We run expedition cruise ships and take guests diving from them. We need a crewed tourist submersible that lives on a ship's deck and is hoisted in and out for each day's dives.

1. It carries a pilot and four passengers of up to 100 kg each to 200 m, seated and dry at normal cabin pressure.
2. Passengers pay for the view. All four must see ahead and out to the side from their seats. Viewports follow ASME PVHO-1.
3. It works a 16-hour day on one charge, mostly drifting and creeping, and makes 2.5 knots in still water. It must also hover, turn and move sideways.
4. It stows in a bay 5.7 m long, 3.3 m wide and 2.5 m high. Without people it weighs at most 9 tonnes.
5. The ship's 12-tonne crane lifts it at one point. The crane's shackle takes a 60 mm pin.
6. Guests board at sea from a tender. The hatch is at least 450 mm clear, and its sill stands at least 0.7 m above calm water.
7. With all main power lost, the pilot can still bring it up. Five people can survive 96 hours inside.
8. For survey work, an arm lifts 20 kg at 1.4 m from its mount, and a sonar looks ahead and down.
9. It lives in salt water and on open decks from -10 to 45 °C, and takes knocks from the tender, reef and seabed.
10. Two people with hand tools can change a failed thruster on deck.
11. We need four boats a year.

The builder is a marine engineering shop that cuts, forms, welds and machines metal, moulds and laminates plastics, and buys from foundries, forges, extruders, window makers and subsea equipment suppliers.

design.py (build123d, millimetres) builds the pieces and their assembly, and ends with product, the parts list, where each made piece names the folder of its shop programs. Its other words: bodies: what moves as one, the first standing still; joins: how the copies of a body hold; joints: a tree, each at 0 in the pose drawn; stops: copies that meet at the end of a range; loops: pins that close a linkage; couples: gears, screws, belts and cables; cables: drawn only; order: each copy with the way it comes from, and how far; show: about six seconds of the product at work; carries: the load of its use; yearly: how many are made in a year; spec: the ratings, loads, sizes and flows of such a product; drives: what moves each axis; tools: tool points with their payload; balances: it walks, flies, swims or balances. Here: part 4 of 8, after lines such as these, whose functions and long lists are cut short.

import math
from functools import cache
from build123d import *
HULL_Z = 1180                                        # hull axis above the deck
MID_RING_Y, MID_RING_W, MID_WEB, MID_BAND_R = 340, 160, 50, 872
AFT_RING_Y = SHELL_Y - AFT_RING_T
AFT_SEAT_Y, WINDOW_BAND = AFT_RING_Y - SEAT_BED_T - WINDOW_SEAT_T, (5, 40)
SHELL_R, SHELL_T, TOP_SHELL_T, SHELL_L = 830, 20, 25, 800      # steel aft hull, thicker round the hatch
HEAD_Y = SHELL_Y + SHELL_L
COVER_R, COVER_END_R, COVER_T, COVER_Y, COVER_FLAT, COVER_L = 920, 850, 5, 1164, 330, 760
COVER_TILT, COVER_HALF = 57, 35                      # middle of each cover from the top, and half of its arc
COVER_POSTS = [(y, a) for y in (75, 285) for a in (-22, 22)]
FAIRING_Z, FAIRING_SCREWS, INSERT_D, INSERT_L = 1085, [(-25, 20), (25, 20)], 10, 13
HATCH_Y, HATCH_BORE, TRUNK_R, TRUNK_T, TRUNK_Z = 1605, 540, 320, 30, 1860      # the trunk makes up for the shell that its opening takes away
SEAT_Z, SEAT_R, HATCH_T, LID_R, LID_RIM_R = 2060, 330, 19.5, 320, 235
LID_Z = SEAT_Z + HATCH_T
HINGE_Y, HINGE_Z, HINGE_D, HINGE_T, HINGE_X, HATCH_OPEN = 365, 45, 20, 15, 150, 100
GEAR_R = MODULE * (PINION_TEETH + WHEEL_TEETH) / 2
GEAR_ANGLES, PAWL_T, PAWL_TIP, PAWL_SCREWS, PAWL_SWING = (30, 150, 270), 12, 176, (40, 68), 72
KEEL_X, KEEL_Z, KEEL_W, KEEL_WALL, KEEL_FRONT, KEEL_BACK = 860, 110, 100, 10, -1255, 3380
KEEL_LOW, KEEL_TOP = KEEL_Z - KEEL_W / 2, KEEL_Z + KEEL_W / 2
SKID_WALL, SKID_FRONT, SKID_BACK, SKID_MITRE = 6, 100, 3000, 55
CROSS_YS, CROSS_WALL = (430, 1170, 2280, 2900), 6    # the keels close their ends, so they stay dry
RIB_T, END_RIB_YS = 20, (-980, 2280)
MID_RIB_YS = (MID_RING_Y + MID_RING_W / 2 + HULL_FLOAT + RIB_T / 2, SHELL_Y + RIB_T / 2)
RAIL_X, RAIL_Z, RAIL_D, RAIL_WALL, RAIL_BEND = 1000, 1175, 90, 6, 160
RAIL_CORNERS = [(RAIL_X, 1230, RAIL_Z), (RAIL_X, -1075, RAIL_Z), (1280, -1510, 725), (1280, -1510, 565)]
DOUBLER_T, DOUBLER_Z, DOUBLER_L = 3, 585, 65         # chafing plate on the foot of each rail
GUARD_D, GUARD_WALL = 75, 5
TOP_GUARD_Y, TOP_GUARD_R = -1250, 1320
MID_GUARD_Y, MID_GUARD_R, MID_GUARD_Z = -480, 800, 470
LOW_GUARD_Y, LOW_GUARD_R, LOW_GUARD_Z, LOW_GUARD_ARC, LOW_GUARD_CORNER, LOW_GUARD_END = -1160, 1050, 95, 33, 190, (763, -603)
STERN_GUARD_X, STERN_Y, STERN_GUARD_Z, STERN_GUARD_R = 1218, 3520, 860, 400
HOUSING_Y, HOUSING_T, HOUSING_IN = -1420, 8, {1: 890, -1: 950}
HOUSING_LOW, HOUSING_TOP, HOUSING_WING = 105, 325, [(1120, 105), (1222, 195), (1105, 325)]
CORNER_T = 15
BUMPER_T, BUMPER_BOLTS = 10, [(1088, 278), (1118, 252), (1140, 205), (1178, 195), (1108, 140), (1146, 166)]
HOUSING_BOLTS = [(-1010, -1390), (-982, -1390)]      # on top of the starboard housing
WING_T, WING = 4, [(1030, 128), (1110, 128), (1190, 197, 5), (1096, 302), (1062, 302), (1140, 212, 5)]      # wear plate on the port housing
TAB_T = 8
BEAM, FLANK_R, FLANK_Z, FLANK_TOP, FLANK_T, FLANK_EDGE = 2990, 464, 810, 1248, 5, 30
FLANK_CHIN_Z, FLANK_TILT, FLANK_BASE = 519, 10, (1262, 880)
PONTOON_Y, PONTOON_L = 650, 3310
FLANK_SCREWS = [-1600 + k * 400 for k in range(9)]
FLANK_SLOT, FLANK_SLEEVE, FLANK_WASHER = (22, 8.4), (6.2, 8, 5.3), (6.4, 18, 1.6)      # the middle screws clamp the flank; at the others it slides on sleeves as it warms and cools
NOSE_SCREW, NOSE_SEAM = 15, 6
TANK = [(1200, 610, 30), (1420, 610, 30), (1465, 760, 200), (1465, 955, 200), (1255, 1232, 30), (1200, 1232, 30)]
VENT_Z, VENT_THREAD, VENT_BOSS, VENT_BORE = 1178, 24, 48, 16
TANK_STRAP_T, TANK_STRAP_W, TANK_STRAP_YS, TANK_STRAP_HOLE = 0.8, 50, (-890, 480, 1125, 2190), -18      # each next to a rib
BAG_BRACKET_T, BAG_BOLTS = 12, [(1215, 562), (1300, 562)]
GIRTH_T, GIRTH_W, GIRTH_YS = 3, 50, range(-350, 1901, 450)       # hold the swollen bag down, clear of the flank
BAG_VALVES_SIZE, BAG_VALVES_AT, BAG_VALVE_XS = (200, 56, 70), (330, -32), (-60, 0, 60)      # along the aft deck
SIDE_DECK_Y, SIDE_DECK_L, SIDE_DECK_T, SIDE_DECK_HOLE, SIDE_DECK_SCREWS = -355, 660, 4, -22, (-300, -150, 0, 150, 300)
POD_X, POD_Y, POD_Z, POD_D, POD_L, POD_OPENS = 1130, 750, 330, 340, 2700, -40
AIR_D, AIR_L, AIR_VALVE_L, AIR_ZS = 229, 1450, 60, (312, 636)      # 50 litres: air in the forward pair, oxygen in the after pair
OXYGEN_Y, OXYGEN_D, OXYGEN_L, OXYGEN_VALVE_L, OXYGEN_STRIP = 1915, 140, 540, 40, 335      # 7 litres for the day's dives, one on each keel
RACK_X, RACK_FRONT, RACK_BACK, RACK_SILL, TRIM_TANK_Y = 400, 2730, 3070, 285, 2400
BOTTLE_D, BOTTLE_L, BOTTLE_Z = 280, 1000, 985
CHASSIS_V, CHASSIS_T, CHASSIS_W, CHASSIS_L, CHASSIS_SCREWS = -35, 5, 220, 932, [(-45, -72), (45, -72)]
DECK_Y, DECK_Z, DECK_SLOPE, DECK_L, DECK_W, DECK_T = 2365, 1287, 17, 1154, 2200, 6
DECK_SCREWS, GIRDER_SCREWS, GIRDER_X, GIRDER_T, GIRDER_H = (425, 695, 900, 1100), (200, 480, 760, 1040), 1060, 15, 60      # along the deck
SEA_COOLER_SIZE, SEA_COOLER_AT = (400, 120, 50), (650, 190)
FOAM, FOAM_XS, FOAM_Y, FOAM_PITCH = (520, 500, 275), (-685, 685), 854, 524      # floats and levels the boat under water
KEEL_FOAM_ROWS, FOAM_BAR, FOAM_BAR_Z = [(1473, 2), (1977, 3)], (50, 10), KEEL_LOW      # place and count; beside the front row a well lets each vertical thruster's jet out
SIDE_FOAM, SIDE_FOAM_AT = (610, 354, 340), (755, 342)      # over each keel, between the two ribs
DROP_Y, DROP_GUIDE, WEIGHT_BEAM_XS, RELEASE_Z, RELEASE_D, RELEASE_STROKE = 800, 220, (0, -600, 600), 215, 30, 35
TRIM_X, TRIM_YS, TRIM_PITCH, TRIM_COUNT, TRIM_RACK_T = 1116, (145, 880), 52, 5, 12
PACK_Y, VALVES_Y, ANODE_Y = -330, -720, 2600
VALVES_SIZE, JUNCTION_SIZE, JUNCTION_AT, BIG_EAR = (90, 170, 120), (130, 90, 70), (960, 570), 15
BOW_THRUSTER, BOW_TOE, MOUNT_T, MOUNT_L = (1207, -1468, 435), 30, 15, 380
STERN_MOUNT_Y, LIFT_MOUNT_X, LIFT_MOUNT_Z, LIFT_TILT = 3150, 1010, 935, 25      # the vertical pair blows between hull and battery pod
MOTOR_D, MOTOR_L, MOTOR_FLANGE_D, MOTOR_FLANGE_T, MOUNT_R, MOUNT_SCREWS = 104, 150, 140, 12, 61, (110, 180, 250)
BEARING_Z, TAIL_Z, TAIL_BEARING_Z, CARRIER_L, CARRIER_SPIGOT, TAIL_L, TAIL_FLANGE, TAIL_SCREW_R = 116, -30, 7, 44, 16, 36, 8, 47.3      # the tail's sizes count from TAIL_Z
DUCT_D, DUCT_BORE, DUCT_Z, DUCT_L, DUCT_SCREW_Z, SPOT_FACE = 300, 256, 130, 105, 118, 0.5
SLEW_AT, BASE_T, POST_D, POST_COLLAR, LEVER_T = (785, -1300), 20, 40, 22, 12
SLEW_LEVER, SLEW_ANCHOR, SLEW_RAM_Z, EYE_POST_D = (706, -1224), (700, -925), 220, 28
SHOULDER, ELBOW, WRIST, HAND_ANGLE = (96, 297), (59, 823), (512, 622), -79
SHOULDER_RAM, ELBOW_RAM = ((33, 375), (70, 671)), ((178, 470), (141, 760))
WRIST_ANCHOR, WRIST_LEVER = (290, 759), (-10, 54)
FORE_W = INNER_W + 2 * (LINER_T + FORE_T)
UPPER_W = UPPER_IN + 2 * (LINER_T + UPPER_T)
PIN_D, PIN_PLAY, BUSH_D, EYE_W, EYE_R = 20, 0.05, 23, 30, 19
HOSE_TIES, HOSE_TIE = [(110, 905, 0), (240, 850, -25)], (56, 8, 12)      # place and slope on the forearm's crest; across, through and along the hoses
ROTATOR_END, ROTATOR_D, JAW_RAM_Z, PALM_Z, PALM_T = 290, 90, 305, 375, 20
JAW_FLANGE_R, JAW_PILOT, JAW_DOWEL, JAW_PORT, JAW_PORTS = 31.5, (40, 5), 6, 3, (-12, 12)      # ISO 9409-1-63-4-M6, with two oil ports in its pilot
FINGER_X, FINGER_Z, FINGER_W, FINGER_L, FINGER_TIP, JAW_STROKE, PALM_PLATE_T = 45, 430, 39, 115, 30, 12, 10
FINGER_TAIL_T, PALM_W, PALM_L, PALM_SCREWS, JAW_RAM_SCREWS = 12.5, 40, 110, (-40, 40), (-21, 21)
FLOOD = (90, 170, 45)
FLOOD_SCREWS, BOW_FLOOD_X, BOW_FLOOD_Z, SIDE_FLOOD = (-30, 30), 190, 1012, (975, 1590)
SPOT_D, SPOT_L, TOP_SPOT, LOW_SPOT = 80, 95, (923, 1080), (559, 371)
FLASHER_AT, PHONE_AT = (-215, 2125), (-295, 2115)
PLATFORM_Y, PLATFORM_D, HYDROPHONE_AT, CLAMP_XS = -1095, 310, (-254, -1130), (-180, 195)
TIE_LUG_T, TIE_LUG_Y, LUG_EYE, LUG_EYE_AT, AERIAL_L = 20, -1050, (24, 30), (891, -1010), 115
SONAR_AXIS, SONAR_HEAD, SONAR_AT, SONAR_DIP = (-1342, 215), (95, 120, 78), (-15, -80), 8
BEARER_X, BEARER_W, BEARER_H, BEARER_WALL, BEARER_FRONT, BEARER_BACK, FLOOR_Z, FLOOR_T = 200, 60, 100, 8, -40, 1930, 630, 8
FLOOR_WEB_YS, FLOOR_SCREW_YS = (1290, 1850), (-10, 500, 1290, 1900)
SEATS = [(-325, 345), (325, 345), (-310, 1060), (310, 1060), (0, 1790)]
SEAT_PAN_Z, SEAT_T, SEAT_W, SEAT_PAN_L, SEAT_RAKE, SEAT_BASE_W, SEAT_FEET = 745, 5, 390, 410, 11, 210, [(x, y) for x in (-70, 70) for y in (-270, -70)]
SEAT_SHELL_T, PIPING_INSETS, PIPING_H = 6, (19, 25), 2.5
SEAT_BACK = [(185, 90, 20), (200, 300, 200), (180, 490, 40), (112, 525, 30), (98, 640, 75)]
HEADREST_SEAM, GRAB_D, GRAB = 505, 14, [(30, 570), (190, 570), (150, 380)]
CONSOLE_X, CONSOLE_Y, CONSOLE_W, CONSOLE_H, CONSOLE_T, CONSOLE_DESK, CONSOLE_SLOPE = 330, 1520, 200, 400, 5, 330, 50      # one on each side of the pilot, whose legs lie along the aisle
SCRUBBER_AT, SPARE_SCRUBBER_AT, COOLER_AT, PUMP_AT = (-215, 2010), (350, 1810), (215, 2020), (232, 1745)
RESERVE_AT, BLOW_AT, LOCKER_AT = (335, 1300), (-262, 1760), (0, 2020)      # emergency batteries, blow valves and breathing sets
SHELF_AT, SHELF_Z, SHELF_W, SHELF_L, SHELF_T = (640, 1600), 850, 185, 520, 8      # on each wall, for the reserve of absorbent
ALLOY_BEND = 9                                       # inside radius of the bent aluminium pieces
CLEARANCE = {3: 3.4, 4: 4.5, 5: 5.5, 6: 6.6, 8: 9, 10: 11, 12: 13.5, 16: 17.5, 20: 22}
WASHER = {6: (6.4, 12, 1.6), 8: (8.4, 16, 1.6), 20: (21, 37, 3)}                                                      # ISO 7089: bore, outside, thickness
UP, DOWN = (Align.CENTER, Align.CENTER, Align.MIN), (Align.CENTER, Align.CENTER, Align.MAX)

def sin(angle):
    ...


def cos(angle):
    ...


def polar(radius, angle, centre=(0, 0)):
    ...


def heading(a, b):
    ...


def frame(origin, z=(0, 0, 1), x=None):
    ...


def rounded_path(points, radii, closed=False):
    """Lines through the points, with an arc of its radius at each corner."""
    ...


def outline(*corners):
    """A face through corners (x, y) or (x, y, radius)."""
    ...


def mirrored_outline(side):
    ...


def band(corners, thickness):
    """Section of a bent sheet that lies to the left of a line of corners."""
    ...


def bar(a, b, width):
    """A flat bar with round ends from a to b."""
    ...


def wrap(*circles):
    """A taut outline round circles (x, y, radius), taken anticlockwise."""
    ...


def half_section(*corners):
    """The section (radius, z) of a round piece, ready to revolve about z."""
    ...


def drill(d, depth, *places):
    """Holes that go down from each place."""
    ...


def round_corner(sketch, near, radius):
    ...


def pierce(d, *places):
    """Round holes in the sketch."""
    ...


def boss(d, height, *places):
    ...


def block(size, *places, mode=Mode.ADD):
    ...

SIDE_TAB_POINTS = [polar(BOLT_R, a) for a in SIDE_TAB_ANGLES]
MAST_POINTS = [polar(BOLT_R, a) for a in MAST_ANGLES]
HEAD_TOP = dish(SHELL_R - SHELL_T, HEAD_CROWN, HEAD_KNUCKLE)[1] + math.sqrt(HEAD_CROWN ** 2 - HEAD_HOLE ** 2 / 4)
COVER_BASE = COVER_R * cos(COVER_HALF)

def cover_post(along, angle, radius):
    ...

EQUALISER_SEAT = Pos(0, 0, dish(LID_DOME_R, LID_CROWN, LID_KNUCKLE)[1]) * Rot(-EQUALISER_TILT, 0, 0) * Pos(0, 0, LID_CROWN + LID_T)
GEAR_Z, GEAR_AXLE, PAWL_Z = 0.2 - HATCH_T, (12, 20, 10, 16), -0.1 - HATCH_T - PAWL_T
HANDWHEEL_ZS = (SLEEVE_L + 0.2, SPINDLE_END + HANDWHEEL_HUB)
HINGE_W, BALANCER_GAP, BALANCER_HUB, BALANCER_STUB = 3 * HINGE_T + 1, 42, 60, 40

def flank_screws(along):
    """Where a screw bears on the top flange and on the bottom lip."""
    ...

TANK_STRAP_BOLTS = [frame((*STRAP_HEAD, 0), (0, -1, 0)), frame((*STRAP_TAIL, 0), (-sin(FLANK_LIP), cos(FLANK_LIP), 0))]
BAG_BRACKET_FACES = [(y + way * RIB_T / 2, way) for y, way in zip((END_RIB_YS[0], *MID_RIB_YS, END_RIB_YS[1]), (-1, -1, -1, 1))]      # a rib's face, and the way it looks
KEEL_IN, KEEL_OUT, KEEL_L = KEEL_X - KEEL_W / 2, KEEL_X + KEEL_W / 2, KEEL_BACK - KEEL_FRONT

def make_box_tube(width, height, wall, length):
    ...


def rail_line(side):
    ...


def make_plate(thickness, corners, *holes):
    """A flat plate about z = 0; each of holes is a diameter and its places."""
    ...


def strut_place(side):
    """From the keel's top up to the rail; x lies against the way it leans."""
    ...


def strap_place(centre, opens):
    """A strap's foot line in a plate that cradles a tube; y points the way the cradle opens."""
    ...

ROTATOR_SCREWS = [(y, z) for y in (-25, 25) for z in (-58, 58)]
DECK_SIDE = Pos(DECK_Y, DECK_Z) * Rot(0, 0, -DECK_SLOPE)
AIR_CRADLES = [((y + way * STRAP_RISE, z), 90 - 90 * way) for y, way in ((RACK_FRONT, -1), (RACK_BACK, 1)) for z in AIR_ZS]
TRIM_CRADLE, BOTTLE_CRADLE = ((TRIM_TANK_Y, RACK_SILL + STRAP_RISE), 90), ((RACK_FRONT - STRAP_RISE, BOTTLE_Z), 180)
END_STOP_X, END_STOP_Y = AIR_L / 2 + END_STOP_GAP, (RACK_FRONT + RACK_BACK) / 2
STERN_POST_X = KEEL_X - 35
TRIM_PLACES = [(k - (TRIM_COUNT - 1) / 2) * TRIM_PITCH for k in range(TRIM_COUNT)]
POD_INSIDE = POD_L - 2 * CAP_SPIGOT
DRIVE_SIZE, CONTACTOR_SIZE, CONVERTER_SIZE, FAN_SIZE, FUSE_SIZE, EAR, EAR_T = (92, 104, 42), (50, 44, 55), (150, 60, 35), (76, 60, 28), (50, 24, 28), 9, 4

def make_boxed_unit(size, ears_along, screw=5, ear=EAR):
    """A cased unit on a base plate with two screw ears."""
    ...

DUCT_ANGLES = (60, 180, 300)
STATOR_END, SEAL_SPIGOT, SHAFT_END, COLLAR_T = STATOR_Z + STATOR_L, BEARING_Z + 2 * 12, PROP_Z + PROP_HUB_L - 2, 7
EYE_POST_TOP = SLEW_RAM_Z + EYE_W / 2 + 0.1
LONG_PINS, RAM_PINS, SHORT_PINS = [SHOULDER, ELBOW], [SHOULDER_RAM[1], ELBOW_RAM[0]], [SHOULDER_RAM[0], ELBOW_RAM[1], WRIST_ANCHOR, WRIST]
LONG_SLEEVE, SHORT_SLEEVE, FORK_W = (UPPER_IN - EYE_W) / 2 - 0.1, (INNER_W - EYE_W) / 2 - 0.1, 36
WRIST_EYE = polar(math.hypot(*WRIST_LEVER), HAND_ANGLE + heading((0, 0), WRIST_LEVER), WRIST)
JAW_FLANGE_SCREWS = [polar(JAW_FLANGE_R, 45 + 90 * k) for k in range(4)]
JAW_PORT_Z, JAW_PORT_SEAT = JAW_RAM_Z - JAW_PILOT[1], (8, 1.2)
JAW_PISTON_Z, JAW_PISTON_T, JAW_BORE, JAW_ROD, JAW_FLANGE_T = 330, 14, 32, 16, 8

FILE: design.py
def make_jaw_barrel():
    """One gallery opens under the piston; the other runs up the wall to the rod's side."""
    low, high, wall = JAW_PISTON_Z - JAW_STROKE, JAW_PISTON_Z + JAW_PISTON_T + JAW_STROKE, JAW_BORE / 2 + 5
    with BuildPart() as barrel:
        revolve(half_section((0, JAW_RAM_Z), (40, JAW_RAM_Z), (40, JAW_RAM_Z + JAW_FLANGE_T), (26, JAW_RAM_Z + JAW_FLANGE_T), (26, PALM_Z), (JAW_ROD / 2 + 0.05, PALM_Z), (JAW_ROD / 2 + 0.05, high), (JAW_BORE / 2, high), (JAW_BORE / 2, low), (0, low)), Axis.Z)
        boss(JAW_PILOT[0] - PIN_PLAY, JAW_PILOT[1], (0, 0, JAW_PORT_Z))
        drill(CLEARANCE[6], JAW_FLANGE_T, *[(*p, JAW_RAM_Z + JAW_FLANGE_T) for p in JAW_FLANGE_SCREWS])
        drill(JAW_DOWEL + PIN_PLAY, 6, frame((JAW_FLANGE_R, 0, JAW_RAM_Z), (0, 0, -1)))
        head_end, rod_end = JAW_PORTS
        drill(JAW_PORT, low - JAW_PORT_Z, (0, head_end, low))
        drill(JAW_PORT, JAW_FLANGE_T + 4, (0, rod_end, JAW_PORT_Z + JAW_FLANGE_T + 4))
        drill(JAW_PORT, high - JAW_PORT_Z - JAW_FLANGE_T + 2, (0, wall, high + 2))
        drill(JAW_PORT - 1, wall - rod_end, *[frame((0, wall, z), (0, 1, 0)) for z in (JAW_PORT_Z + JAW_FLANGE_T + 2, high - 1.5)])
        drill(6, 14, *[(x, 0, PALM_Z) for x in JAW_RAM_SCREWS])
    return barrel.part


def make_jaw_rod():
    with BuildPart() as rod:
        boss(JAW_BORE - 0.1, JAW_PISTON_T, (0, 0, JAW_PISTON_Z))
        boss(JAW_ROD, FINGER_Z - JAW_PISTON_Z - 30, (0, 0, JAW_PISTON_Z))
        with BuildSketch(Plane.XZ):
            add(bar((0, FINGER_Z - 30), (0, FINGER_Z), 20))
            pierce(10, (0, FINGER_Z))
        extrude(amount=6, both=True)
    return rod.part


def make_palm():
    with BuildPart() as palm:
        block((PALM_L, PALM_W, PALM_T), (0, 0, PALM_Z))
        drill(25, PALM_T, (0, 0, PALM_Z + PALM_T))
        drill(CLEARANCE[6], PALM_T, *[(x, 0, PALM_Z + PALM_T) for x in JAW_RAM_SCREWS])
        drill(6, PALM_W, *[frame((x, PALM_W / 2, PALM_Z + PALM_T / 2), (0, 1, 0)) for x in PALM_SCREWS])
    return palm.part


def make_palm_plate():
    half, tip = FINGER_X + 17, FINGER_Z + 17
    return make_plate(PALM_PLATE_T, [(-PALM_L / 2, PALM_Z, 4), (PALM_L / 2, PALM_Z, 4), (half, tip, 15), (-half, tip, 15)],
                      (CLEARANCE[6], [(x, PALM_Z + PALM_T / 2) for x in PALM_SCREWS]), (12, [(FINGER_X, FINGER_Z)]), (10, [(-FINGER_X, FINGER_Z)]))


def make_hose_tie():
    """Drawn tight round the six hoses."""
    span, gap, width = HOSE_TIE
    with BuildPart() as tie:
        with BuildSketch():
            SlotOverall(span + 1.5, gap + 1.5)
            SlotOverall(span, gap, mode=Mode.SUBTRACT)
        extrude(amount=width / 2, both=True)
    return tie.part


def make_finger():
    """Origin on its pivot, x outward, y toward the tip; the tail reaches in to the rod's cross pin."""
    heel, tip, slot = 15, FINGER_TIP - FINGER_X, 2
    claw = outline((-heel, -heel, heel), (heel, -heel, 12), (28, 58, 40), (tip + 7, FINGER_L, 3), (tip, FINGER_L, 2), (tip, FINGER_L - 18, 12), (3, 58, 25), (-heel, 26, 14))
    with BuildPart() as finger:
        extrude(claw, amount=FINGER_W / 2, both=True)
        with BuildSketch(Plane.XY.offset(-FINGER_W / 2)) as tail:
            add([claw, outline((0, -heel), (0, 11), (-FINGER_X - slot - 11, 11, 10), (-FINGER_X - slot - 11, -11, 10))])
            round_corner(tail, (-heel, 11), 9)
            add(bar((-FINGER_X, 0), (-FINGER_X - slot, 0), 10.1), mode=Mode.SUBTRACT)
        extrude(amount=FINGER_TAIL_T)
        drill(12, FINGER_W, (0, 0, FINGER_W / 2))
    return finger.part


# ================================================================ lamps and sensors
def make_floodlight():
    width, height, depth = FLOOD
    with BuildPart() as lamp:
        with BuildSketch():
            RectangleRounded(width, height, 10)
        extrude(amount=depth)
        with BuildSketch(Plane.XY.offset(depth)):
            RectangleRounded(width - 14, height - 24, 5)
        extrude(amount=-5, mode=Mode.SUBTRACT)
        boss(5, 1.5, *[(x * (width / 2 - 3.5), y, depth) for x in (1, -1) for y in range(-60, 61, 30)], *[(x, y * (height / 2 - 6), depth) for x in (-20, 20) for y in (1, -1)])      # the bezel's screws
        drill(6, 14, *[frame((0, y, 0), (0, 0, -1)) for y in FLOOD_SCREWS])
    return lamp.part


def make_lens(face, places, level, d):
    """A lamp's window, with a reflector cup for each diode."""
    with BuildPart() as lens:
        extrude(Pos(0, 0, level - 5) * face, amount=4)
        with Locations(*[(*p, level - 1) for p in places]):
            Cone(d / 5, d / 2, 2.5, align=DOWN, mode=Mode.SUBTRACT)
    return lens.part

def make_flood_lens():
    width, height, depth = FLOOD
    face = outline(*[(x * (width / 2 - 7), y * (height / 2 - 12), 5) for x, y in ((-1, -1), (1, -1), (1, 1), (-1, 1))])
    return make_lens(face, [(14 * (i - 2), 14 * (j - 4.5)) for i in range(5) for j in range(10)], depth, 11)


def make_spotlight():
    radius = SPOT_D / 2
    with BuildPart() as lamp:
        revolve(half_section((0, 0), (radius - 12, 0), (radius - 8, 4), (radius - 8, 45), (radius, 58), (radius, SPOT_L), (radius - 5, SPOT_L), (radius - 5, SPOT_L - 5), (0, SPOT_L - 5)), Axis.Z)
        drill(10, 20, frame((0, 0, 0), (0, 0, -1)))
    return lamp.part


def make_spot_lens():
    return make_lens(Face(Wire.make_circle(SPOT_D / 2 - 5)), [(0, 0), *[polar(22, 60 * k) for k in range(6)]], SPOT_L, 19)


def make_bow_flood_tab():
    top, low, half = -GUARD_D / 2, BOW_FLOOD_Z - RAIL_Z - 45, 38
    corners = [(-half, top), (-14, top), (-14, top - 8, 3), (14, top - 8, 3), (14, top), (half, top), (half - 14, low, 15), (14 - half, low, 15)]
    return make_plate(TAB_T, corners, (CLEARANCE[6], [(0, BOW_FLOOD_Z - RAIL_Z + y) for y in FLOOD_SCREWS]))


SIDE_FLOOD_POINTS = [(SIDE_FLOOD[0], SIDE_FLOOD[1] - HULL_Z + y) for y in FLOOD_SCREWS]
MAST_UNITS = [(x, z - HULL_Z) for x, z in (FLASHER_AT, PHONE_AT)]


def make_side_flood_tab():
    ring = [SIDE_TAB_POINTS[0], *SIDE_FLOOD_POINTS, SIDE_TAB_POINTS[1]]
    with BuildPart() as tab:
        with BuildSketch():
            add(wrap(*[(*p, 16) for p in ring]))
            pierce(CLEARANCE[8], *SIDE_TAB_POINTS)
            pierce(CLEARANCE[6], *SIDE_FLOOD_POINTS)
        extrude(amount=TAB_T / 2, both=True)
    return tab.part


def make_mast_tab():
    ring = [MAST_POINTS[1], MAST_POINTS[0], *MAST_UNITS]
    with BuildPart() as tab:
        with BuildSketch():
            add(wrap(*[(*p, 14) for p in ring]))
            pierce(CLEARANCE[8], *ring)
        extrude(amount=TAB_T / 2, both=True)
    return tab.part


LOW_SPOT_SKEW = math.degrees(math.asin(LOW_SPOT[0] / MID_GUARD_R))


def make_spot_tab():
    drop, half = LOW_SPOT[1] - MID_GUARD_Z, 40
    with BuildPart() as tab:
        with BuildSketch():
            add(outline((-half, 0), (-22, drop - 22, 20), (22, drop - 22, 20), (half, 0)))
            SlotOverall(2 * (GUARD_D / 2 / cos(LOW_SPOT_SKEW) + TAB_T), GUARD_D + 0.2, mode=Mode.SUBTRACT)
            pierce(CLEARANCE[10], (0, drop))
        extrude(amount=TAB_T / 2, both=True)
    return tab.part


def make_tie_lug():
    """Fills the corner between upper guard and side rail, and is welded to both; x and y as in the boat."""
    rail = RAIL_X - RAIL_D / 2
    with BuildPart() as lug:
        with BuildSketch():
            add(outline((rail, -905), (rail, -998), (rail - 35, TIE_LUG_Y, 30), (790, TIE_LUG_Y), (770, TIE_LUG_Y + 25), (900, -905)))
            pierce(2 * TOP_GUARD_R + GUARD_D, (0, TOP_GUARD_Y + TOP_GUARD_R))
            pierce(LUG_EYE[1], LUG_EYE_AT)
        extrude(amount=TIE_LUG_T / 2, both=True)
    return lug.part


PLATFORM_AT = (20, PLATFORM_Y)


def make_platform():
    """Guard ring for the transducer, with an ear for the hydrophone."""
    rim = 22
    with BuildPart() as platform:
        with BuildSketch():
            with Locations(PLATFORM_AT):
                Circle(PLATFORM_D / 2 + rim / 2)
            pierce(PLATFORM_D - rim, PLATFORM_AT)
            add(bar(polar(PLATFORM_D / 2 - 4, 90, PLATFORM_AT), polar(PLATFORM_D / 2 - 4, 270, PLATFORM_AT), rim))
            add(bar(polar(PLATFORM_D / 2, 185, PLATFORM_AT), HYDROPHONE_AT, rim))
            add(bar(HYDROPHONE_AT, (HYDROPHONE_AT[0], TOP_GUARD_Y + 25), 44))
            with Locations(TRANSDUCER_AT):
                Circle(36)
            pierce(CLEARANCE[10], TRANSDUCER_AT)
            pierce(CLEARANCE[20], HYDROPHONE_AT)
        extrude(amount=TAB_T)
    return platform.part


TRANSDUCER_AT = (PLATFORM_AT[0], PLATFORM_Y + 60)


def make_transducer():
    with BuildPart() as transducer:
        revolve(half_section((0, 0), (36, 0), (36, 14), (29, 66, 8), (0, 66)), Axis.Z)
        drill(10, 20, frame((0, 0, 0), (0, 0, -1)))
    return transducer.part


def make_hydrophone():
    with BuildPart() as phone:
        revolve(half_section((0, -260), (28, -260, 10), (28, -150), (24, -146), (24, 0), (10, 0), (10, 28), (7, 45), (0, 45)), Axis.Z)
    return phone.part


FLASHER_R, FLASHER_TIP = 21, 48


def make_flasher():
    """Its back lies on z = 0, and it stands along y."""
    with BuildPart() as flasher:
        revolve(Pos(0, 0, FLASHER_R) * outline((0, -25), (FLASHER_R, -25), (FLASHER_R, FLASHER_TIP - 3), (13, FLASHER_TIP), (0, FLASHER_TIP)), Axis((0, 0, FLASHER_R), (0, 1, 0)))
        block((24, 40, FLASHER_R), (0, 0, 0))
        drill(8, 16, frame((0, 0, 0), (0, 0, -1)))
    return flasher.part


def make_flasher_lens():
    with BuildPart() as lens:
        revolve(Pos(0, FLASHER_TIP, FLASHER_R) * outline((0, 0), (13, 0), (13, 40, 6), (0, 40)), Axis((0, 0, FLASHER_R), (0, 1, 0)))
    return lens.part


def make_aerial():
    """A short helical whip for the radio; it stands like the flasher"""
    with BuildPart() as aerial:
        block((24, 40, 24), (0, 0, 0))
        revolve(Pos(0, 0, 12) * outline((0, 0), (9, 0), (9, 40), (6, 45), (6, AERIAL_L, 4), (0, AERIAL_L)), Axis((0, 0, 12), (0, 1, 0)))
        drill(8, 16, frame((0, 0, 0), (0, 0, -1)))
    return aerial.part


def make_telephone():
    with BuildPart() as phone:
        with BuildSketch():
            RectangleRounded(62, 66, 10)
        extrude(amount=56)
        drill(8, 16, frame((0, 0, 0), (0, 0, -1)))
    return phone.part


TILT_CASE_L, TILT_OUT, SONAR_ARM_T, TILT_SCREWS = 60, 70, 6, [(-20, 0), (20, 0)]
SONAR_SCREWS = [polar(s * 35, SONAR_DIP, SONAR_AT) for s in (1, -1)]


def make_tilt_case():
    with BuildPart() as case:
        with BuildSketch():
            RectangleRounded(72, 138, 10)
            pierce(CLEARANCE[6], *ROTATOR_SCREWS)
        extrude(amount=8)
        boss(92, TILT_CASE_L, (0, 0, 0))
        drill(30, 25, (0, 0, TILT_CASE_L))
    return case.part


def make_tilt_output():
    with BuildPart() as output:
        revolve(half_section((0, TILT_CASE_L - 24.9), (14.95, TILT_CASE_L - 24.9), (14.95, TILT_CASE_L + 0.2), (38, TILT_CASE_L + 0.2), (38, TILT_OUT), (0, TILT_OUT)), Axis.Z)
        drill(6, 9, *[(*p, TILT_OUT) for p in TILT_SCREWS])
    return output.part


def make_sonar_arm():
    with BuildPart() as arm:
        with BuildSketch():
            add(wrap((0, 0, 44), (*SONAR_SCREWS[1], 20), (*SONAR_SCREWS[0], 20)))
            pierce(CLEARANCE[6], *TILT_SCREWS, *SONAR_SCREWS)
        extrude(amount=SONAR_ARM_T)
    return arm.part


def make_sonar_head():
    """Its side lies on z = 0, and it looks along -x."""
    width, length, height = SONAR_HEAD
    with BuildPart() as head:
        extrude(Plane.XZ * outline((length / 2, 0, 8), (length / 2, width, 8), (-length / 2, width, 22), (-length / 2, 0, 22)), amount=height / 2, both=True)
        fillet(head.edges().filter_by(Plane.XZ), 6)
        drill(6, 12, *[frame((s * 35, 0, 0), (0, 0, -1)) for s in (1, -1)])
    return head.part


# ================================================================ cabin
FLOOR_TOP = FLOOR_Z + FLOOR_T
FLOOR_SCREWS = [(s * BEARER_X, y) for s in (1, -1) for y in FLOOR_SCREW_YS]
SEAT_SCREWS = [(x + dx, y + dy) for x, y in SEATS for dx, dy in SEAT_FEET]
CONSOLE_SCREWS = [(s * 70, CONSOLE_Y + 45) for s in (1, -1)]
CONSOLE_BOLTS = [(s * CONSOLE_X + x, y) for s in (-1, 1) for x, y in CONSOLE_SCREWS]
SCRUBBER_SIZE, COOLER_SIZE, PUMP_SIZE, FLOOR_EAR = (180, 150, 380), (180, 140, 260), (60, 200, 80), 14
RESERVE_SIZE, LOCKER_SIZE, RESERVES = (180, 338, 225), (140, 140, 380), [(s * RESERVE_AT[0], RESERVE_AT[1]) for s in (1, -1)]      # the tray takes a block of 330 x 172 x 215
BLOW_SIZE, BLOW_VALVE_YS, ABSORBENT_SIZE = (60, 260, 80), range(-93, 94, 62), (170, 440, 380)
SHELF_SCREWS = [(0, s * (ABSORBENT_SIZE[1] / 2 + FLOOR_EAR)) for s in (1, -1)]
PLANT_SCREWS = [*[(SPARE_SCRUBBER_AT[0], SPARE_SCRUBBER_AT[1] + e * (SCRUBBER_SIZE[0] / 2 + FLOOR_EAR)) for e in (1, -1)],
                *[(x + e * (size[0] / 2 + FLOOR_EAR), y) for (x, y), size in ((SCRUBBER_AT, SCRUBBER_SIZE), (COOLER_AT, COOLER_SIZE)) for e in (1, -1)],
                *[(x, y + e * (size[1] / 2 + FLOOR_EAR)) for places, size in (([PUMP_AT], PUMP_SIZE), ([BLOW_AT], BLOW_SIZE), (RESERVES, RESERVE_SIZE), ([LOCKER_AT], LOCKER_SIZE)) for x, y in places for e in (1, -1)]]
SEAT_BACK_PLANE = Plane((0, 0, 0), x_dir=(1, 0, 0), z_dir=(0, -cos(SEAT_RAKE), sin(SEAT_RAKE)))
DESK = frame((0, CONSOLE_Y, FLOOR_TOP + CONSOLE_H), (0, sin(CONSOLE_SLOPE), cos(CONSOLE_SLOPE)), (-1, 0, 0))
SCREEN_AT, SCREEN_SCREWS, STOP_AT, STICK_AT = (0, 245), [(x, y) for x in (-37.5, 37.5) for y in (-37.5, 37.5)], (62, 90), (-35, 90)      # VESA 75
UPRIGHT = frame((0, CONSOLE_Y, FLOOR_TOP), (0, 1, 0), (-1, 0, 0))
PANEL_AT, PANEL_SIZE, GAUGE_AT, GAUGE_D, RADIO_AT, RADIO_SIZE = (-50, 325), (80, 80, 50), (50, 325), 80, (0, 235), (140, 50, 50)
UPRIGHT_SCREWS = [*[(x, y + s * (PANEL_SIZE[1] / 2 + EAR)) for x, y in (PANEL_AT, GAUGE_AT) for s in (1, -1)], *[(s * (RADIO_SIZE[0] / 2 + EAR), RADIO_AT[1]) for s in (1, -1)]]
MONITORS, MONITOR_SIZE, BAROMETER_AT, OXYGEN_PANEL_AT, OXYGEN_PANEL_SIZE = [(-48, 262), (48, 262)], (80, 80, 35), (0, 160), (0, 60), (140, 70, 45)
GAS_SCREWS = [*[(x, y + s * (MONITOR_SIZE[1] / 2 + EAR)) for x, y in (*MONITORS, BAROMETER_AT) for s in (1, -1)], *[(s * (OXYGEN_PANEL_SIZE[0] / 2 + EAR), OXYGEN_PANEL_AT[1]) for s in (1, -1)]]


def make_floor_web():
    top = FLOOR_Z - BEARER_H - HULL_Z
    with BuildPart() as web:
        with BuildSketch():
            Circle(SHELL_R - SHELL_T - 0.2)
            with Locations((0, top)):
                Rectangle(2 * SHELL_R, 2 * SHELL_R, align=(Align.CENTER, Align.MAX), mode=Mode.INTERSECT)
            pierce(60, (0, top - 85))
        extrude(amount=5, both=True)
    return web.part


def make_floor_bearer():
    with BuildPart() as bearer:
        add(make_box_tube(BEARER_W, BEARER_H, BEARER_WALL, BEARER_BACK - BEARER_FRONT))
        drill(8, BEARER_WALL + 1, *[frame((0, BEARER_H / 2, BEARER_BACK - y), (0, 1, 0)) for y in FLOOR_SCREW_YS])
    return bearer.part


def make_floor():
    side = [(320, -110, 60), (430, 30, 100), (430, 1950, 100), (335, 2125, 40)]
    return make_plate(FLOOR_T, [*side, *[(-x, *rest) for x, *rest in side[::-1]]], (CLEARANCE[8], FLOOR_SCREWS), (8, [*SEAT_SCREWS, *CONSOLE_BOLTS, *PLANT_SCREWS]))


def make_seat_base():
    """A channel that lies with its web on the floor, z = 0."""
    half, top = SEAT_BASE_W / 2, SEAT_PAN_Z - SEAT_SHELL_T - FLOOR_TOP
    ys = [y for _, y in SEAT_FEET]
    with BuildPart() as base:
        section = band([(-half, top), (-half, 0, ALLOY_BEND + SEAT_T), (half, 0, ALLOY_BEND + SEAT_T), (half, top)], SEAT_T)
        extrude(Plane.XZ.offset(-max(ys) - 30) * section, amount=max(ys) - min(ys) + 60)
        drill(CLEARANCE[8], SEAT_T, *[(*p, SEAT_T) for p in SEAT_FEET])
    return base.part


def make_seat_shell():
    """Origin where pan and back meet."""
    half, top, front = SEAT_W / 2 - 30, SEAT_BACK[-1][1] - 30, SEAT_PAN_L - 25
    section = band([polar(top, 90 - SEAT_RAKE), (0, 0, ALLOY_BEND), (-front, 0)], SEAT_SHELL_T)
    with BuildPart() as shell:
        extrude(Plane.YZ * section, amount=half, both=True)
        for s in (1, -1):
            extrude(SEAT_BACK_PLANE * outline((s * (half + 1), 440), (s * 75, 505, 20), (s * 60, top + 1), (s * (half + 1), top + 1)), amount=20, both=True, mode=Mode.SUBTRACT)
            extrude(outline((s * (half + 1), 50 - front), (s * (half - 50), -front - 1), (s * (half + 1), -front - 1)), amount=20, both=True, mode=Mode.SUBTRACT)
    return shell.part


def make_pad(side, thickness, hollow):
    with BuildPart() as pad:
        extrude(mirrored_outline(side), amount=thickness, taper=3)
        fillet(pad.faces().sort_by(Axis.Z)[-1].edges(), 14)
        with BuildSketch(Plane.XY.offset(thickness)):      # piping
            for inset, mode in zip(PIPING_INSETS, (Mode.ADD, Mode.SUBTRACT)):
                add(Face(mirrored_outline(side).outer_wire().offset_2d(-inset)), mode=mode)
        extrude(amount=PIPING_H)
        extrude(Pos(0, 0, thickness - 28) * mirrored_outline(hollow), amount=30, taper=-40, mode=Mode.SUBTRACT)
    return pad.part


def make_seat_back():
    thickness = 80
    with BuildPart() as back:
        add(make_pad(SEAT_BACK, thickness, [(105, 135, 20), (115, 300, 200), (95, 455, 30)]))
        extrude(Plane.YZ * outline((HEADREST_SEAM - 5, thickness + 3), (HEADREST_SEAM + 5, thickness + 3), (HEADREST_SEAM, thickness - 6, 1)), amount=SEAT_W, both=True, mode=Mode.SUBTRACT)
    return back.part


def grab_line():
    return [(*p, 0) for p in GRAB], (0, 3 * GRAB_D, 0)


def make_grab_handle():
    points, radii = grab_line()
    with BuildPart() as handle:
        with BuildSketch(Plane(points[0], z_dir=(1, 0, 0))):
            Circle(GRAB_D / 2)
        sweep(path=rounded_path(points, radii))
    return handle.part


def make_seat_cushion():
    return make_pad([(SEAT_W / 2 - 25, -SEAT_PAN_L, 70), (SEAT_W / 2, -200, 300), (SEAT_W / 2 - 10, -22, 22)], 85, [(100, 70 - SEAT_PAN_L, 30), (110, -105, 20)])


def make_stand():
    """Foot, upright and desk of a console; y and z as in the cabin"""
    top = (CONSOLE_Y, FLOOR_TOP + CONSOLE_H)
    line = [(CONSOLE_Y + 75, FLOOR_TOP + CONSOLE_T), (CONSOLE_Y, FLOOR_TOP + CONSOLE_T, ALLOY_BEND), (*top, ALLOY_BEND + CONSOLE_T), polar(CONSOLE_DESK, 180 - CONSOLE_SLOPE, top)]
    with BuildPart() as stand:
        extrude(Plane.YZ * band(line, CONSOLE_T), amount=CONSOLE_W / 2, both=True)
        drill(CLEARANCE[8], CONSOLE_T, *[(*p, FLOOR_TOP + CONSOLE_T) for p in CONSOLE_SCREWS])
    return stand.part


def make_console():
    """At the pilot's right hand."""
    with BuildPart() as console:
        add(make_stand())
        drill(CLEARANCE[4], CONSOLE_T, *[DESK * Pos(*SCREEN_AT) * Pos(*p) for p in SCREEN_SCREWS])
        drill(22.5, CONSOLE_T, DESK * Pos(*STOP_AT))
        drill(40, CONSOLE_T, DESK * Pos(*SCREEN_AT), DESK * Pos(*STICK_AT))
        drill(5, CONSOLE_T, *[DESK * Pos(*STICK_AT) * Pos(0, s * (STICK_SIZE[1] / 2 + EAR)) for s in (1, -1)], *[UPRIGHT * Pos(*p) for p in UPRIGHT_SCREWS])
    return console.part


def make_gas_console():
    """At his left hand: the oxygen supply, and what measures the cabin's air."""
    with BuildPart() as console:
        add(make_stand())
        drill(5, CONSOLE_T, *[DESK * Pos(*p) for p in GAS_SCREWS])
    return console.part


def make_gas_monitor():
    with BuildPart() as monitor:
        add(make_boxed_unit(MONITOR_SIZE, 1))
        block((60, 30, 1.5), (0, 14, MONITOR_SIZE[2] - 1.5), mode=Mode.SUBTRACT)      # display
        drill(16, 8, *[(x, -20, MONITOR_SIZE[2]) for x in (-18, 18)])      # the air reaches the two cells here
    return monitor.part


def make_oxygen_panel():
    with BuildPart() as panel:
        add(make_boxed_unit(OXYGEN_PANEL_SIZE, 0))
        boss(22, 18, *[(x, 0, OXYGEN_PANEL_SIZE[2]) for x in (-51, -17, 17, 51)])
    return panel.part


def make_side_shelf():
    """Welded to the shell along its edge; x runs outboard from the middle of the locker."""
    wall, half = math.sqrt((SHELL_R - SHELL_T) ** 2 - (HULL_Z - SHELF_Z + SHELF_T) ** 2) - SHELF_AT[0], SHELF_L / 2
    return make_plate(SHELF_T, [(wall, -half), (wall, half), (wall - SHELF_W, half, 30), (wall - SHELF_W, -half, 30)], (8, SHELF_SCREWS))


STICK_SIZE = (100, 70, 40)


def make_touch_screen():
    with BuildPart() as screen:
        with BuildSketch():
            RectangleRounded(190, 145, 8)
        extrude(amount=32)
        with BuildSketch(Plane.XY.offset(32)):
            Rectangle(166, 121)
        extrude(amount=-1.5, mode=Mode.SUBTRACT)
        drill(4, 10, *[frame((*p, 0), (0, 0, -1)) for p in SCREEN_SCREWS])
    return screen.part


def make_hand_controller():
    with BuildPart() as controller:
        add(make_boxed_unit(STICK_SIZE, 1))
        revolve(half_section((0, 40), (20, 40), (7, 60), (7, 75), (14, 82), (14, 115, 10), (0, 115)), Axis.Z)
    return controller.part


def make_stop_button():
    with BuildPart() as button:
        revolve(half_section((0, -40), (11, -40), (11, 0), (15, 0), (15, 12), (9, 12), (9, 20), (20, 20), (20, 32, 8), (0, 32)), Axis.Z)
    return button.part


def make_hand_pump():
    """Works without power; its selector sends the oil to the drop weight, the marker buoy or the jaw. Its lever stands fixed"""
    with BuildPart() as pump:
        add(make_boxed_unit(PUMP_SIZE, 1, 8, FLOOR_EAR))
        lever = frame((0, 60, PUMP_SIZE[2] - 10), (0, -sin(30), cos(30)))
        boss(14, 200, lever)
        boss(26, 100, lever * Pos(0, 0, 200))
        boss(36, 18, (0, -70, PUMP_SIZE[2]))
    return pump.part


def make_blow_panel():
    with BuildPart() as panel:
        add(make_boxed_unit(BLOW_SIZE, 1, 8, FLOOR_EAR))
        for y in BLOW_VALVE_YS:
            boss(12, 90, (0, y, BLOW_SIZE[2]))
            boss(44, 18, (0, y, BLOW_SIZE[2] + 90))
    return panel.part


def make_power_panel():
    with BuildPart() as panel:
        add(make_boxed_unit(PANEL_SIZE, 1))
        boss(26, 14, *[(x, 15, PANEL_SIZE[2]) for x in (-19, 19)])
    return panel.part


def make_dial_gauge():
    reach = GAUGE_D / 2 + EAR
    with BuildPart() as gauge:
        with BuildSketch():
            SlotCenterToCenter(2 * reach, 2 * EAR, rotation=90)
            pierce(CLEARANCE[5], (0, reach), (0, -reach))
        extrude(amount=EAR_T)
        boss(GAUGE_D, 40, (0, 0, 0))
        drill(GAUGE_D - 10, 3, (0, 0, 40))
    return gauge.part


# ================================================================ where each copy stands
SIDES, FLIP = (1, -1), Rot(180, 0, 0)


def hull(y):
    return frame((0, y, HULL_Z), (0, -1, 0), (1, 0, 0))


def across(side, y, z=0):
    """For a plate that stands across the boat: its x runs outboard, its y up."""
    return frame((0, y, z), (0, -side, 0), (side, 0, 0))


def along(x):
    """For a plate that stands fore and aft: its x runs aft, its y up."""
    return frame((x, 0, 0), (1, 0, 0), (0, 1, 0))


def on(bases, points, z=0, turn=Pos()):
    return [base * Pos(p[0], p[1], z) * turn for base in bases for p in points]


def pontoon(side, y=PONTOON_Y):
    return frame((side * FLANK_BASE[0], y, FLANK_BASE[1]), (side * cos(FLANK_TILT), 0, sin(FLANK_TILT)), (0, side, 0))


def on_guard(x):
    """On the upper guard's centre line: z outward, y up."""
    angle = math.degrees(math.asin(x / TOP_GUARD_R))
    return frame((x, TOP_GUARD_Y + TOP_GUARD_R * (1 - cos(angle)), RAIL_Z), (sin(angle), -cos(angle), 0), (cos(angle), sin(angle), 0))


def between(base, a, b, flip=False):
    """A cylinder's barrel and rod between two pins."""
    turn = Rot(0, 0, heading(a, b)) * (FLIP if flip else Pos())
    return base * Pos(*a) * turn, base * Pos(*b) * turn


def both_faces(base, points, width):
    """On the two outer faces of a link, z outward."""
    return [base * Pos(*p) * turn * Pos(0, 0, width / 2) for p in points for turn in (Pos(), FLIP)]


ORIGIN = [(0, 0)]
LID = Pos(0, HATCH_Y, LID_Z)
HINGE = Pos(0, HATCH_Y + HINGE_Y, LID_Z + HINGE_Z)
GEARS = [LID * Pos(*polar(GEAR_R, a), GEAR_Z) * Rot(0, 0, a) for a in GEAR_ANGLES]
WHEELS = [LID * Rot(0, 0, GEAR_ANGLES[0]) * Pos(0, 0, HANDWHEEL_ZS[0]), LID * Rot(0, 0, GEAR_ANGLES[0]) * Pos(0, 0, HANDWHEEL_ZS[1]) * FLIP]
RACE, EQUALISER = LID * Pos(0, 0, PAWL_Z - 0.1), LID * Pos(0, 0, HATCH_T) * EQUALISER_SEAT
STERN_PLATE = frame((0, HEAD_Y + HEAD_TOP, HULL_Z), (0, 1, 0), (1, 0, 0))
COVERS = [frame((s * COVER_BASE * sin(COVER_TILT), COVER_Y, HULL_Z + COVER_BASE * cos(COVER_TILT)), (s * sin(COVER_TILT), 0, cos(COVER_TILT)), (0, 1, 0)) for s in SIDES]
UPPER_POST = max(a for _, a in COVER_POSTS)
CLEATS = [cover * cover_post(sum(y for y, _ in COVER_POSTS) / len(COVER_POSTS), s * UPPER_POST, COVER_R) for s, cover in zip(SIDES, COVERS)]
FAIRINGS = [Pos(s * RAIL_X, MID_RIB_YS[1] + RIB_T / 2, FAIRING_Z) for s in SIDES]
PONTOONS = [pontoon(s) for s in SIDES]
NOSES = {way: [place * Pos(way * PONTOON_L / 2, 0, 0) for place in PONTOONS] for way in (-1, 1)}
MID_RIBS = [across(s, y) for s in SIDES for y in MID_RIB_YS]
POD_STRAPS = [rib * strap_place((POD_X, POD_Z), POD_OPENS) for rib in MID_RIBS]
PODS = [frame((s * POD_X, POD_Y, POD_Z), (0, -1, 0), (1, 0, 0)) for s in SIDES]
POD_CAPS = [pod * turn * Pos(0, 0, POD_L / 2) for pod in PODS for turn in (Pos(), FLIP)]
POD_SWITCHES = on(PODS, ORIGIN, -POD_INSIDE / 2)
RACKS = [along(s * RACK_X) for s in SIDES]
CYLINDER_STRAPS = [rack * strap_place(*cradle) for cradle in (*AIR_CRADLES, TRIM_CRADLE) for rack in RACKS]
BOTTLE_STRAPS = [rack * strap_place(*BOTTLE_CRADLE) for rack in RACKS]
AIR_PLACES = on([along(0)], [centre for centre, _ in (*AIR_CRADLES, TRIM_CRADLE)])
END_STOPS = [frame((s * END_STOP_X, END_STOP_Y, z), (s, 0, 0), (0, s, 0)) for s in SIDES for z in AIR_ZS]
OXYGEN_PLACES = [Pos(s * KEEL_X, OXYGEN_Y, KEEL_TOP) for s in SIDES]
BOTTLE = along(0) * Pos(*BOTTLE_CRADLE[0])
BOTTLE_CAPS = [BOTTLE * turn * Pos(0, 0, BOTTLE_L / 2) for turn in (Pos(), Rot(0, 180, 0))]
CHASSIS = BOTTLE * frame((0, CHASSIS_V, 0), (0, 1, 0), (-1, 0, 0))
DECK = Pos(0, DECK_Y, DECK_Z) * Rot(-DECK_SLOPE, 0, 0)
HOUSING = frame((0, HOUSING_Y, 0), (0, -1, 0), (1, 0, 0))
BUMPER_AT = across(-1, HOUSING_Y - BUMPER_T / 2)
HOOPS = [frame((s * BOW_THRUSTER[0], *BOW_THRUSTER[1:]), (-sin(BOW_TOE), -s * cos(BOW_TOE), 0), (s * cos(BOW_TOE), -sin(BOW_TOE), 0)) for s in SIDES]
MOUNTS = [*[frame((s * KEEL_X, STERN_MOUNT_Y, KEEL_TOP + MOUNT_L), (0, 1, 0), (0, 0, 1)) for s in SIDES],
          *[frame((s * LIFT_MOUNT_X, MID_RIB_YS[1] + RIB_T / 2 + MOUNT_L, LIFT_MOUNT_Z), (-s * sin(LIFT_TILT), 0, -cos(LIFT_TILT)), (0, 1, 0)) for s in SIDES]]
THRUSTERS = [mount * Pos(0, 0, MOUNT_T / 2) for mount in (HOOPS[0] * FLIP, HOOPS[1], *MOUNTS)]
CAGES = [HOOPS[0], HOOPS[1] * FLIP]
TAILS = on(THRUSTERS, ORIGIN, TAIL_Z)
CARRIERS = [tail * Rot(0, 0, turn) for tail, turn in zip(TAILS, (90, -90, 0, 0, 0, 0))]
THRUSTER_NAMES = [f"{side} {kind} thruster" for kind in ("bow", "stern", "vertical") for side in ("port", "starboard")]
ARM = frame((*SLEW_AT, 0), (0, 1, 0), (-1, 0, 0))
WRIST_BLOCK = ARM * Pos(*WRIST) * Rot(0, 0, HAND_ANGLE)
HAND = WRIST_BLOCK * frame((0, 0, 0), (1, 0, 0), (0, 1, 0))
HAND_SIDES = [HAND * Rot(0, 0, a) * Plane.XZ.location for a in (0, 180)]
RAMS = [between(Pos(0, 0, SLEW_RAM_Z), SLEW_ANCHOR, SLEW_LEVER), between(ARM, *SHOULDER_RAM), between(ARM, *ELBOW_RAM, flip=True)]
WRIST_RAM_AT = between(ARM, WRIST_ANCHOR, WRIST_EYE)
HINGE_PINS, EYE_POSTS = [HINGE * frame((s * (HINGE_X - HINGE_W / 2), 0, 0), (-s, 0, 0)) for s in SIDES], on([Pos()], [SLEW_LEVER, SLEW_ANCHOR], EYE_POST_TOP)
PIN_ENDS = [*on([ARM], LONG_PINS, -UPPER_W / 2, FLIP), *on([ARM], SHORT_PINS, -FORE_W / 2, FLIP), *on([ARM], [WRIST_EYE], -FORK_W / 2, FLIP), *on(HINGE_PINS, ORIGIN, -HINGE_W, FLIP), *EYE_POSTS]
RAM_PIN_ENDS = on([ARM], RAM_PINS, -UPPER_W / 2, FLIP)
BOW_TAB = frame(on_guard(BOW_FLOOD_X).position, (0, -1, 0), (1, 0, 0))
TIE_LUGS = [Pos(0, 0, RAIL_Z + TIE_LUG_T / 2) * Rot(0, turn, 0) for turn in (0, 180)]
FLOODS = [BOW_TAB * Pos(0, BOW_FLOOD_Z - RAIL_Z, TAB_T / 2), *[hull(AFT_RING_Y - TAB_T) * Pos(s * SIDE_FLOOD[0], SIDE_FLOOD[1] - HULL_Z) for s in SIDES]]
LOW_SPOT_Y = MID_GUARD_Y + MID_GUARD_R * (1 - cos(LOW_SPOT_SKEW))
SPOTS = [*[frame((s * TOP_SPOT[0], END_RIB_YS[0] - RIB_T / 2, TOP_SPOT[1]), (0, -1, 0)) for s in SIDES], *[frame((s * LOW_SPOT[0], LOW_SPOT_Y - TAB_T / 2, LOW_SPOT[1]), (0, -1, 0)) for s in SIDES]]
PLATFORM = Pos(0, 0, RAIL_Z + GUARD_D / 2)
MAST = on([hull(AFT_RING_Y - TAB_T)], [*MAST_UNITS, (-MAST_UNITS[0][0], MAST_UNITS[0][1])])
TILT = along(-HOUSING_IN[-1]) * Pos(*SONAR_AXIS)
SEAT_AT = [Pos(x, y, SEAT_PAN_Z) for x, y in SEATS]
HELM, GAS_CONSOLE = Pos(-CONSOLE_X, 0, 0), Pos(CONSOLE_X, 0, 0)
HELM_DESK, HELM_UPRIGHT, GAS_DESK = HELM * DESK, HELM * UPRIGHT, GAS_CONSOLE * DESK
SHELVES = [Pos(s * SHELF_AT[0], SHELF_AT[1], SHELF_Z) * Rot(0, 0, 90 - 90 * s) for s in SIDES]
ON_KEEL = Pos(KEEL_X, 0, KEEL_TOP)
ANODES = [frame((s * KEEL_OUT, ANODE_Y, KEEL_Z), (s, 0, 0), (0, 1, 0)) for s in SIDES]
RELEASE = along(RIB_T / 2) * Pos(DROP_Y, RELEASE_Z)
SIDE_DECKS, TANK_STRAPS = [across(s, SIDE_DECK_Y) for s in SIDES], [across(s, y) for s in SIDES for y in TANK_STRAP_YS]
TANK_STRAP_WASHERS = [strap * bolt for strap in TANK_STRAPS for bolt in TANK_STRAP_BOLTS]
BAG_BRACKETS = [(across(s, y + way * BAG_BRACKET_T / 2), -s * way) for s in SIDES for y, way in BAG_BRACKET_FACES]      # and the face that looks away from the rib
GIRTHS = [across(s, y) for s in SIDES for y in GIRTH_YS]
BAG_VALVES = [along(s * (GIRDER_X - GIRDER_T / 2)) * DECK_SIDE * Pos(*BAG_VALVES_AT) * Rot(90 + 90 * s, 0, 0) for s in SIDES]
TRIM_WEIGHTS = [across(s, y + at, RAIL_Z + TRIM_RACK_T / 2) * Pos(TRIM_X, 0) for s in SIDES for y in TRIM_YS for at in TRIM_PLACES]
KEEL_FOAM = [Pos((k - (count - 1) / 2) * FOAM_PITCH, y, FOAM_BAR_Z) * FLIP for y, count in KEEL_FOAM_ROWS for k in range(count)]
SIDE_BLOCKS = [frame((s * (max(WEIGHT_BEAM_XS) + RIB_T / 2), *SIDE_FOAM_AT), (-s, 0, 0), (0, -s, 0)) for s in SIDES]

SEA_COOLER = DECK * Pos(*SEA_COOLER_AT) * FLIP
VENTS = [frame((s * TANK[0][0], PONTOON_Y, VENT_Z), (-s, 0, 0), (0, s, 0)) for s in SIDES]
JUNCTIONS = [frame((s * JUNCTION_AT[0], MID_RIB_YS[0] + RIB_T / 2, JUNCTION_AT[1]), (0, 1, 0), (1, 0, 0)) for s in SIDES]

RAM_PLACES = [*RAMS, WRIST_RAM_AT]
COVER_WASHERS = [cover * cover_post(y, a, COVER_R) for s, cover in zip(SIDES, COVERS) for y, a in COVER_POSTS if a != s * UPPER_POST]
FLANK_SLEEVES = [place * screw * Pos(0, 0, -FLANK_T) for place in PONTOONS for x in FLANK_SCREWS if x for screw in flank_screws(x)]
FLANK_WASHERS = on(FLANK_SLEEVES, ORIGIN, FLANK_SLEEVE[2]) + [place * screw for place in PONTOONS for x in (0, *[s * (PONTOON_L / 2 + NOSE_SCREW) for s in SIDES]) for screw in flank_screws(x)]
DUCT_WASHERS = [t * frame((*polar(MOTOR_D / 2 + COLLAR_T - SPOT_FACE, a), DUCT_SCREW_Z), (cos(a), sin(a), 0)) for t in THRUSTERS for a in DUCT_ANGLES]
WINDOW_FACES = [hull(MID_RING_Y - MID_WEB / 2), hull(MID_RING_Y + MID_WEB / 2) * FLIP, hull(AFT_SEAT_Y)]
PLACES = {
    # frame
    "Port keel": [frame((KEEL_X, KEEL_BACK, KEEL_Z), (0, -1, 0), (1, 0, 0))],
    "Starboard keel": [frame((-KEEL_X, KEEL_BACK, KEEL_Z), (0, -1, 0), (1, 0, 0))],
    "Skid": [frame((s * KEEL_X, (SKID_FRONT + SKID_BACK) / 2, KEEL_LOW / 2), (0, -1, 0), (1, 0, 0)) for s in SIDES],
    "Cross member": [along(-KEEL_IN) * Pos(y, KEEL_Z) for y in CROSS_YS],
    "Keel cap": [across(s, KEEL_BACK + CORNER_T / 2) * Pos(KEEL_X, KEEL_Z) for s in SIDES],
    "Corner plate": [across(s, KEEL_FRONT - CORNER_T / 2) for s in SIDES],
    "Port housing": [HOUSING], "Starboard housing": [HOUSING],
    "Hose tie": [ARM * frame((x, y, 0), (cos(slope), sin(slope), 0), (0, 0, 1)) for x, y, slope in HOSE_TIES],
    "Housing bolt": on([Pos()], HOUSING_BOLTS, HOUSING_TOP),
    "Wing plate": [across(1, HOUSING_Y - WING_T / 2)], "Bumper": [BUMPER_AT], "Bumper washer": on([BUMPER_AT], BUMPER_BOLTS, -BUMPER_T / 2, FLIP), "Bumper bolt": on([BUMPER_AT], BUMPER_BOLTS, -BUMPER_T / 2 - WASHER[8][2], FLIP),
    "Mid rib": MID_RIBS[::2], "Aft rib": MID_RIBS[1::2],
    "End rib": [across(s, y) for s in SIDES for y in END_RIB_YS],
    "Port rail": [Pos()], "Starboard rail": [Pos()],
    "Rail cap": [place for s in SIDES for place in (frame(rail_line(s)[0][0], (0, 1, 0)), frame(rail_line(s)[0][-1], (0, 0, -1)))],
    "Rail doubler": [Pos(s * RAIL_CORNERS[-1][0], RAIL_CORNERS[-1][1], DOUBLER_Z) * Rot(0, 0, s * (90 - BOW_TOE) - 175) for s in SIDES],
    "Upper guard": [Pos(0, 0, RAIL_Z)], "Middle guard": [Pos(0, 0, MID_GUARD_Z)], "Lower guard": [Pos(0, 0, LOW_GUARD_Z)], "Stern guard": [Pos(0, 0, STERN_GUARD_Z)],
    "Guard lug": [across(s, LOW_GUARD_END[1] + CORNER_T / 2) for s in SIDES],
    "Port strut": [strut_place(1)[0]], "Starboard strut": [strut_place(-1)[0]],
    "Stern post": [along(s * STERN_POST_X) for s in SIDES],
    "Rack": RACKS, "Weight beam": [along(x) for x in WEIGHT_BEAM_XS],
    "Thruster hoop": HOOPS, "Thruster mount": MOUNTS, "Mount gusset": [mount * Rot(90, 0, 0) for mount in MOUNTS],
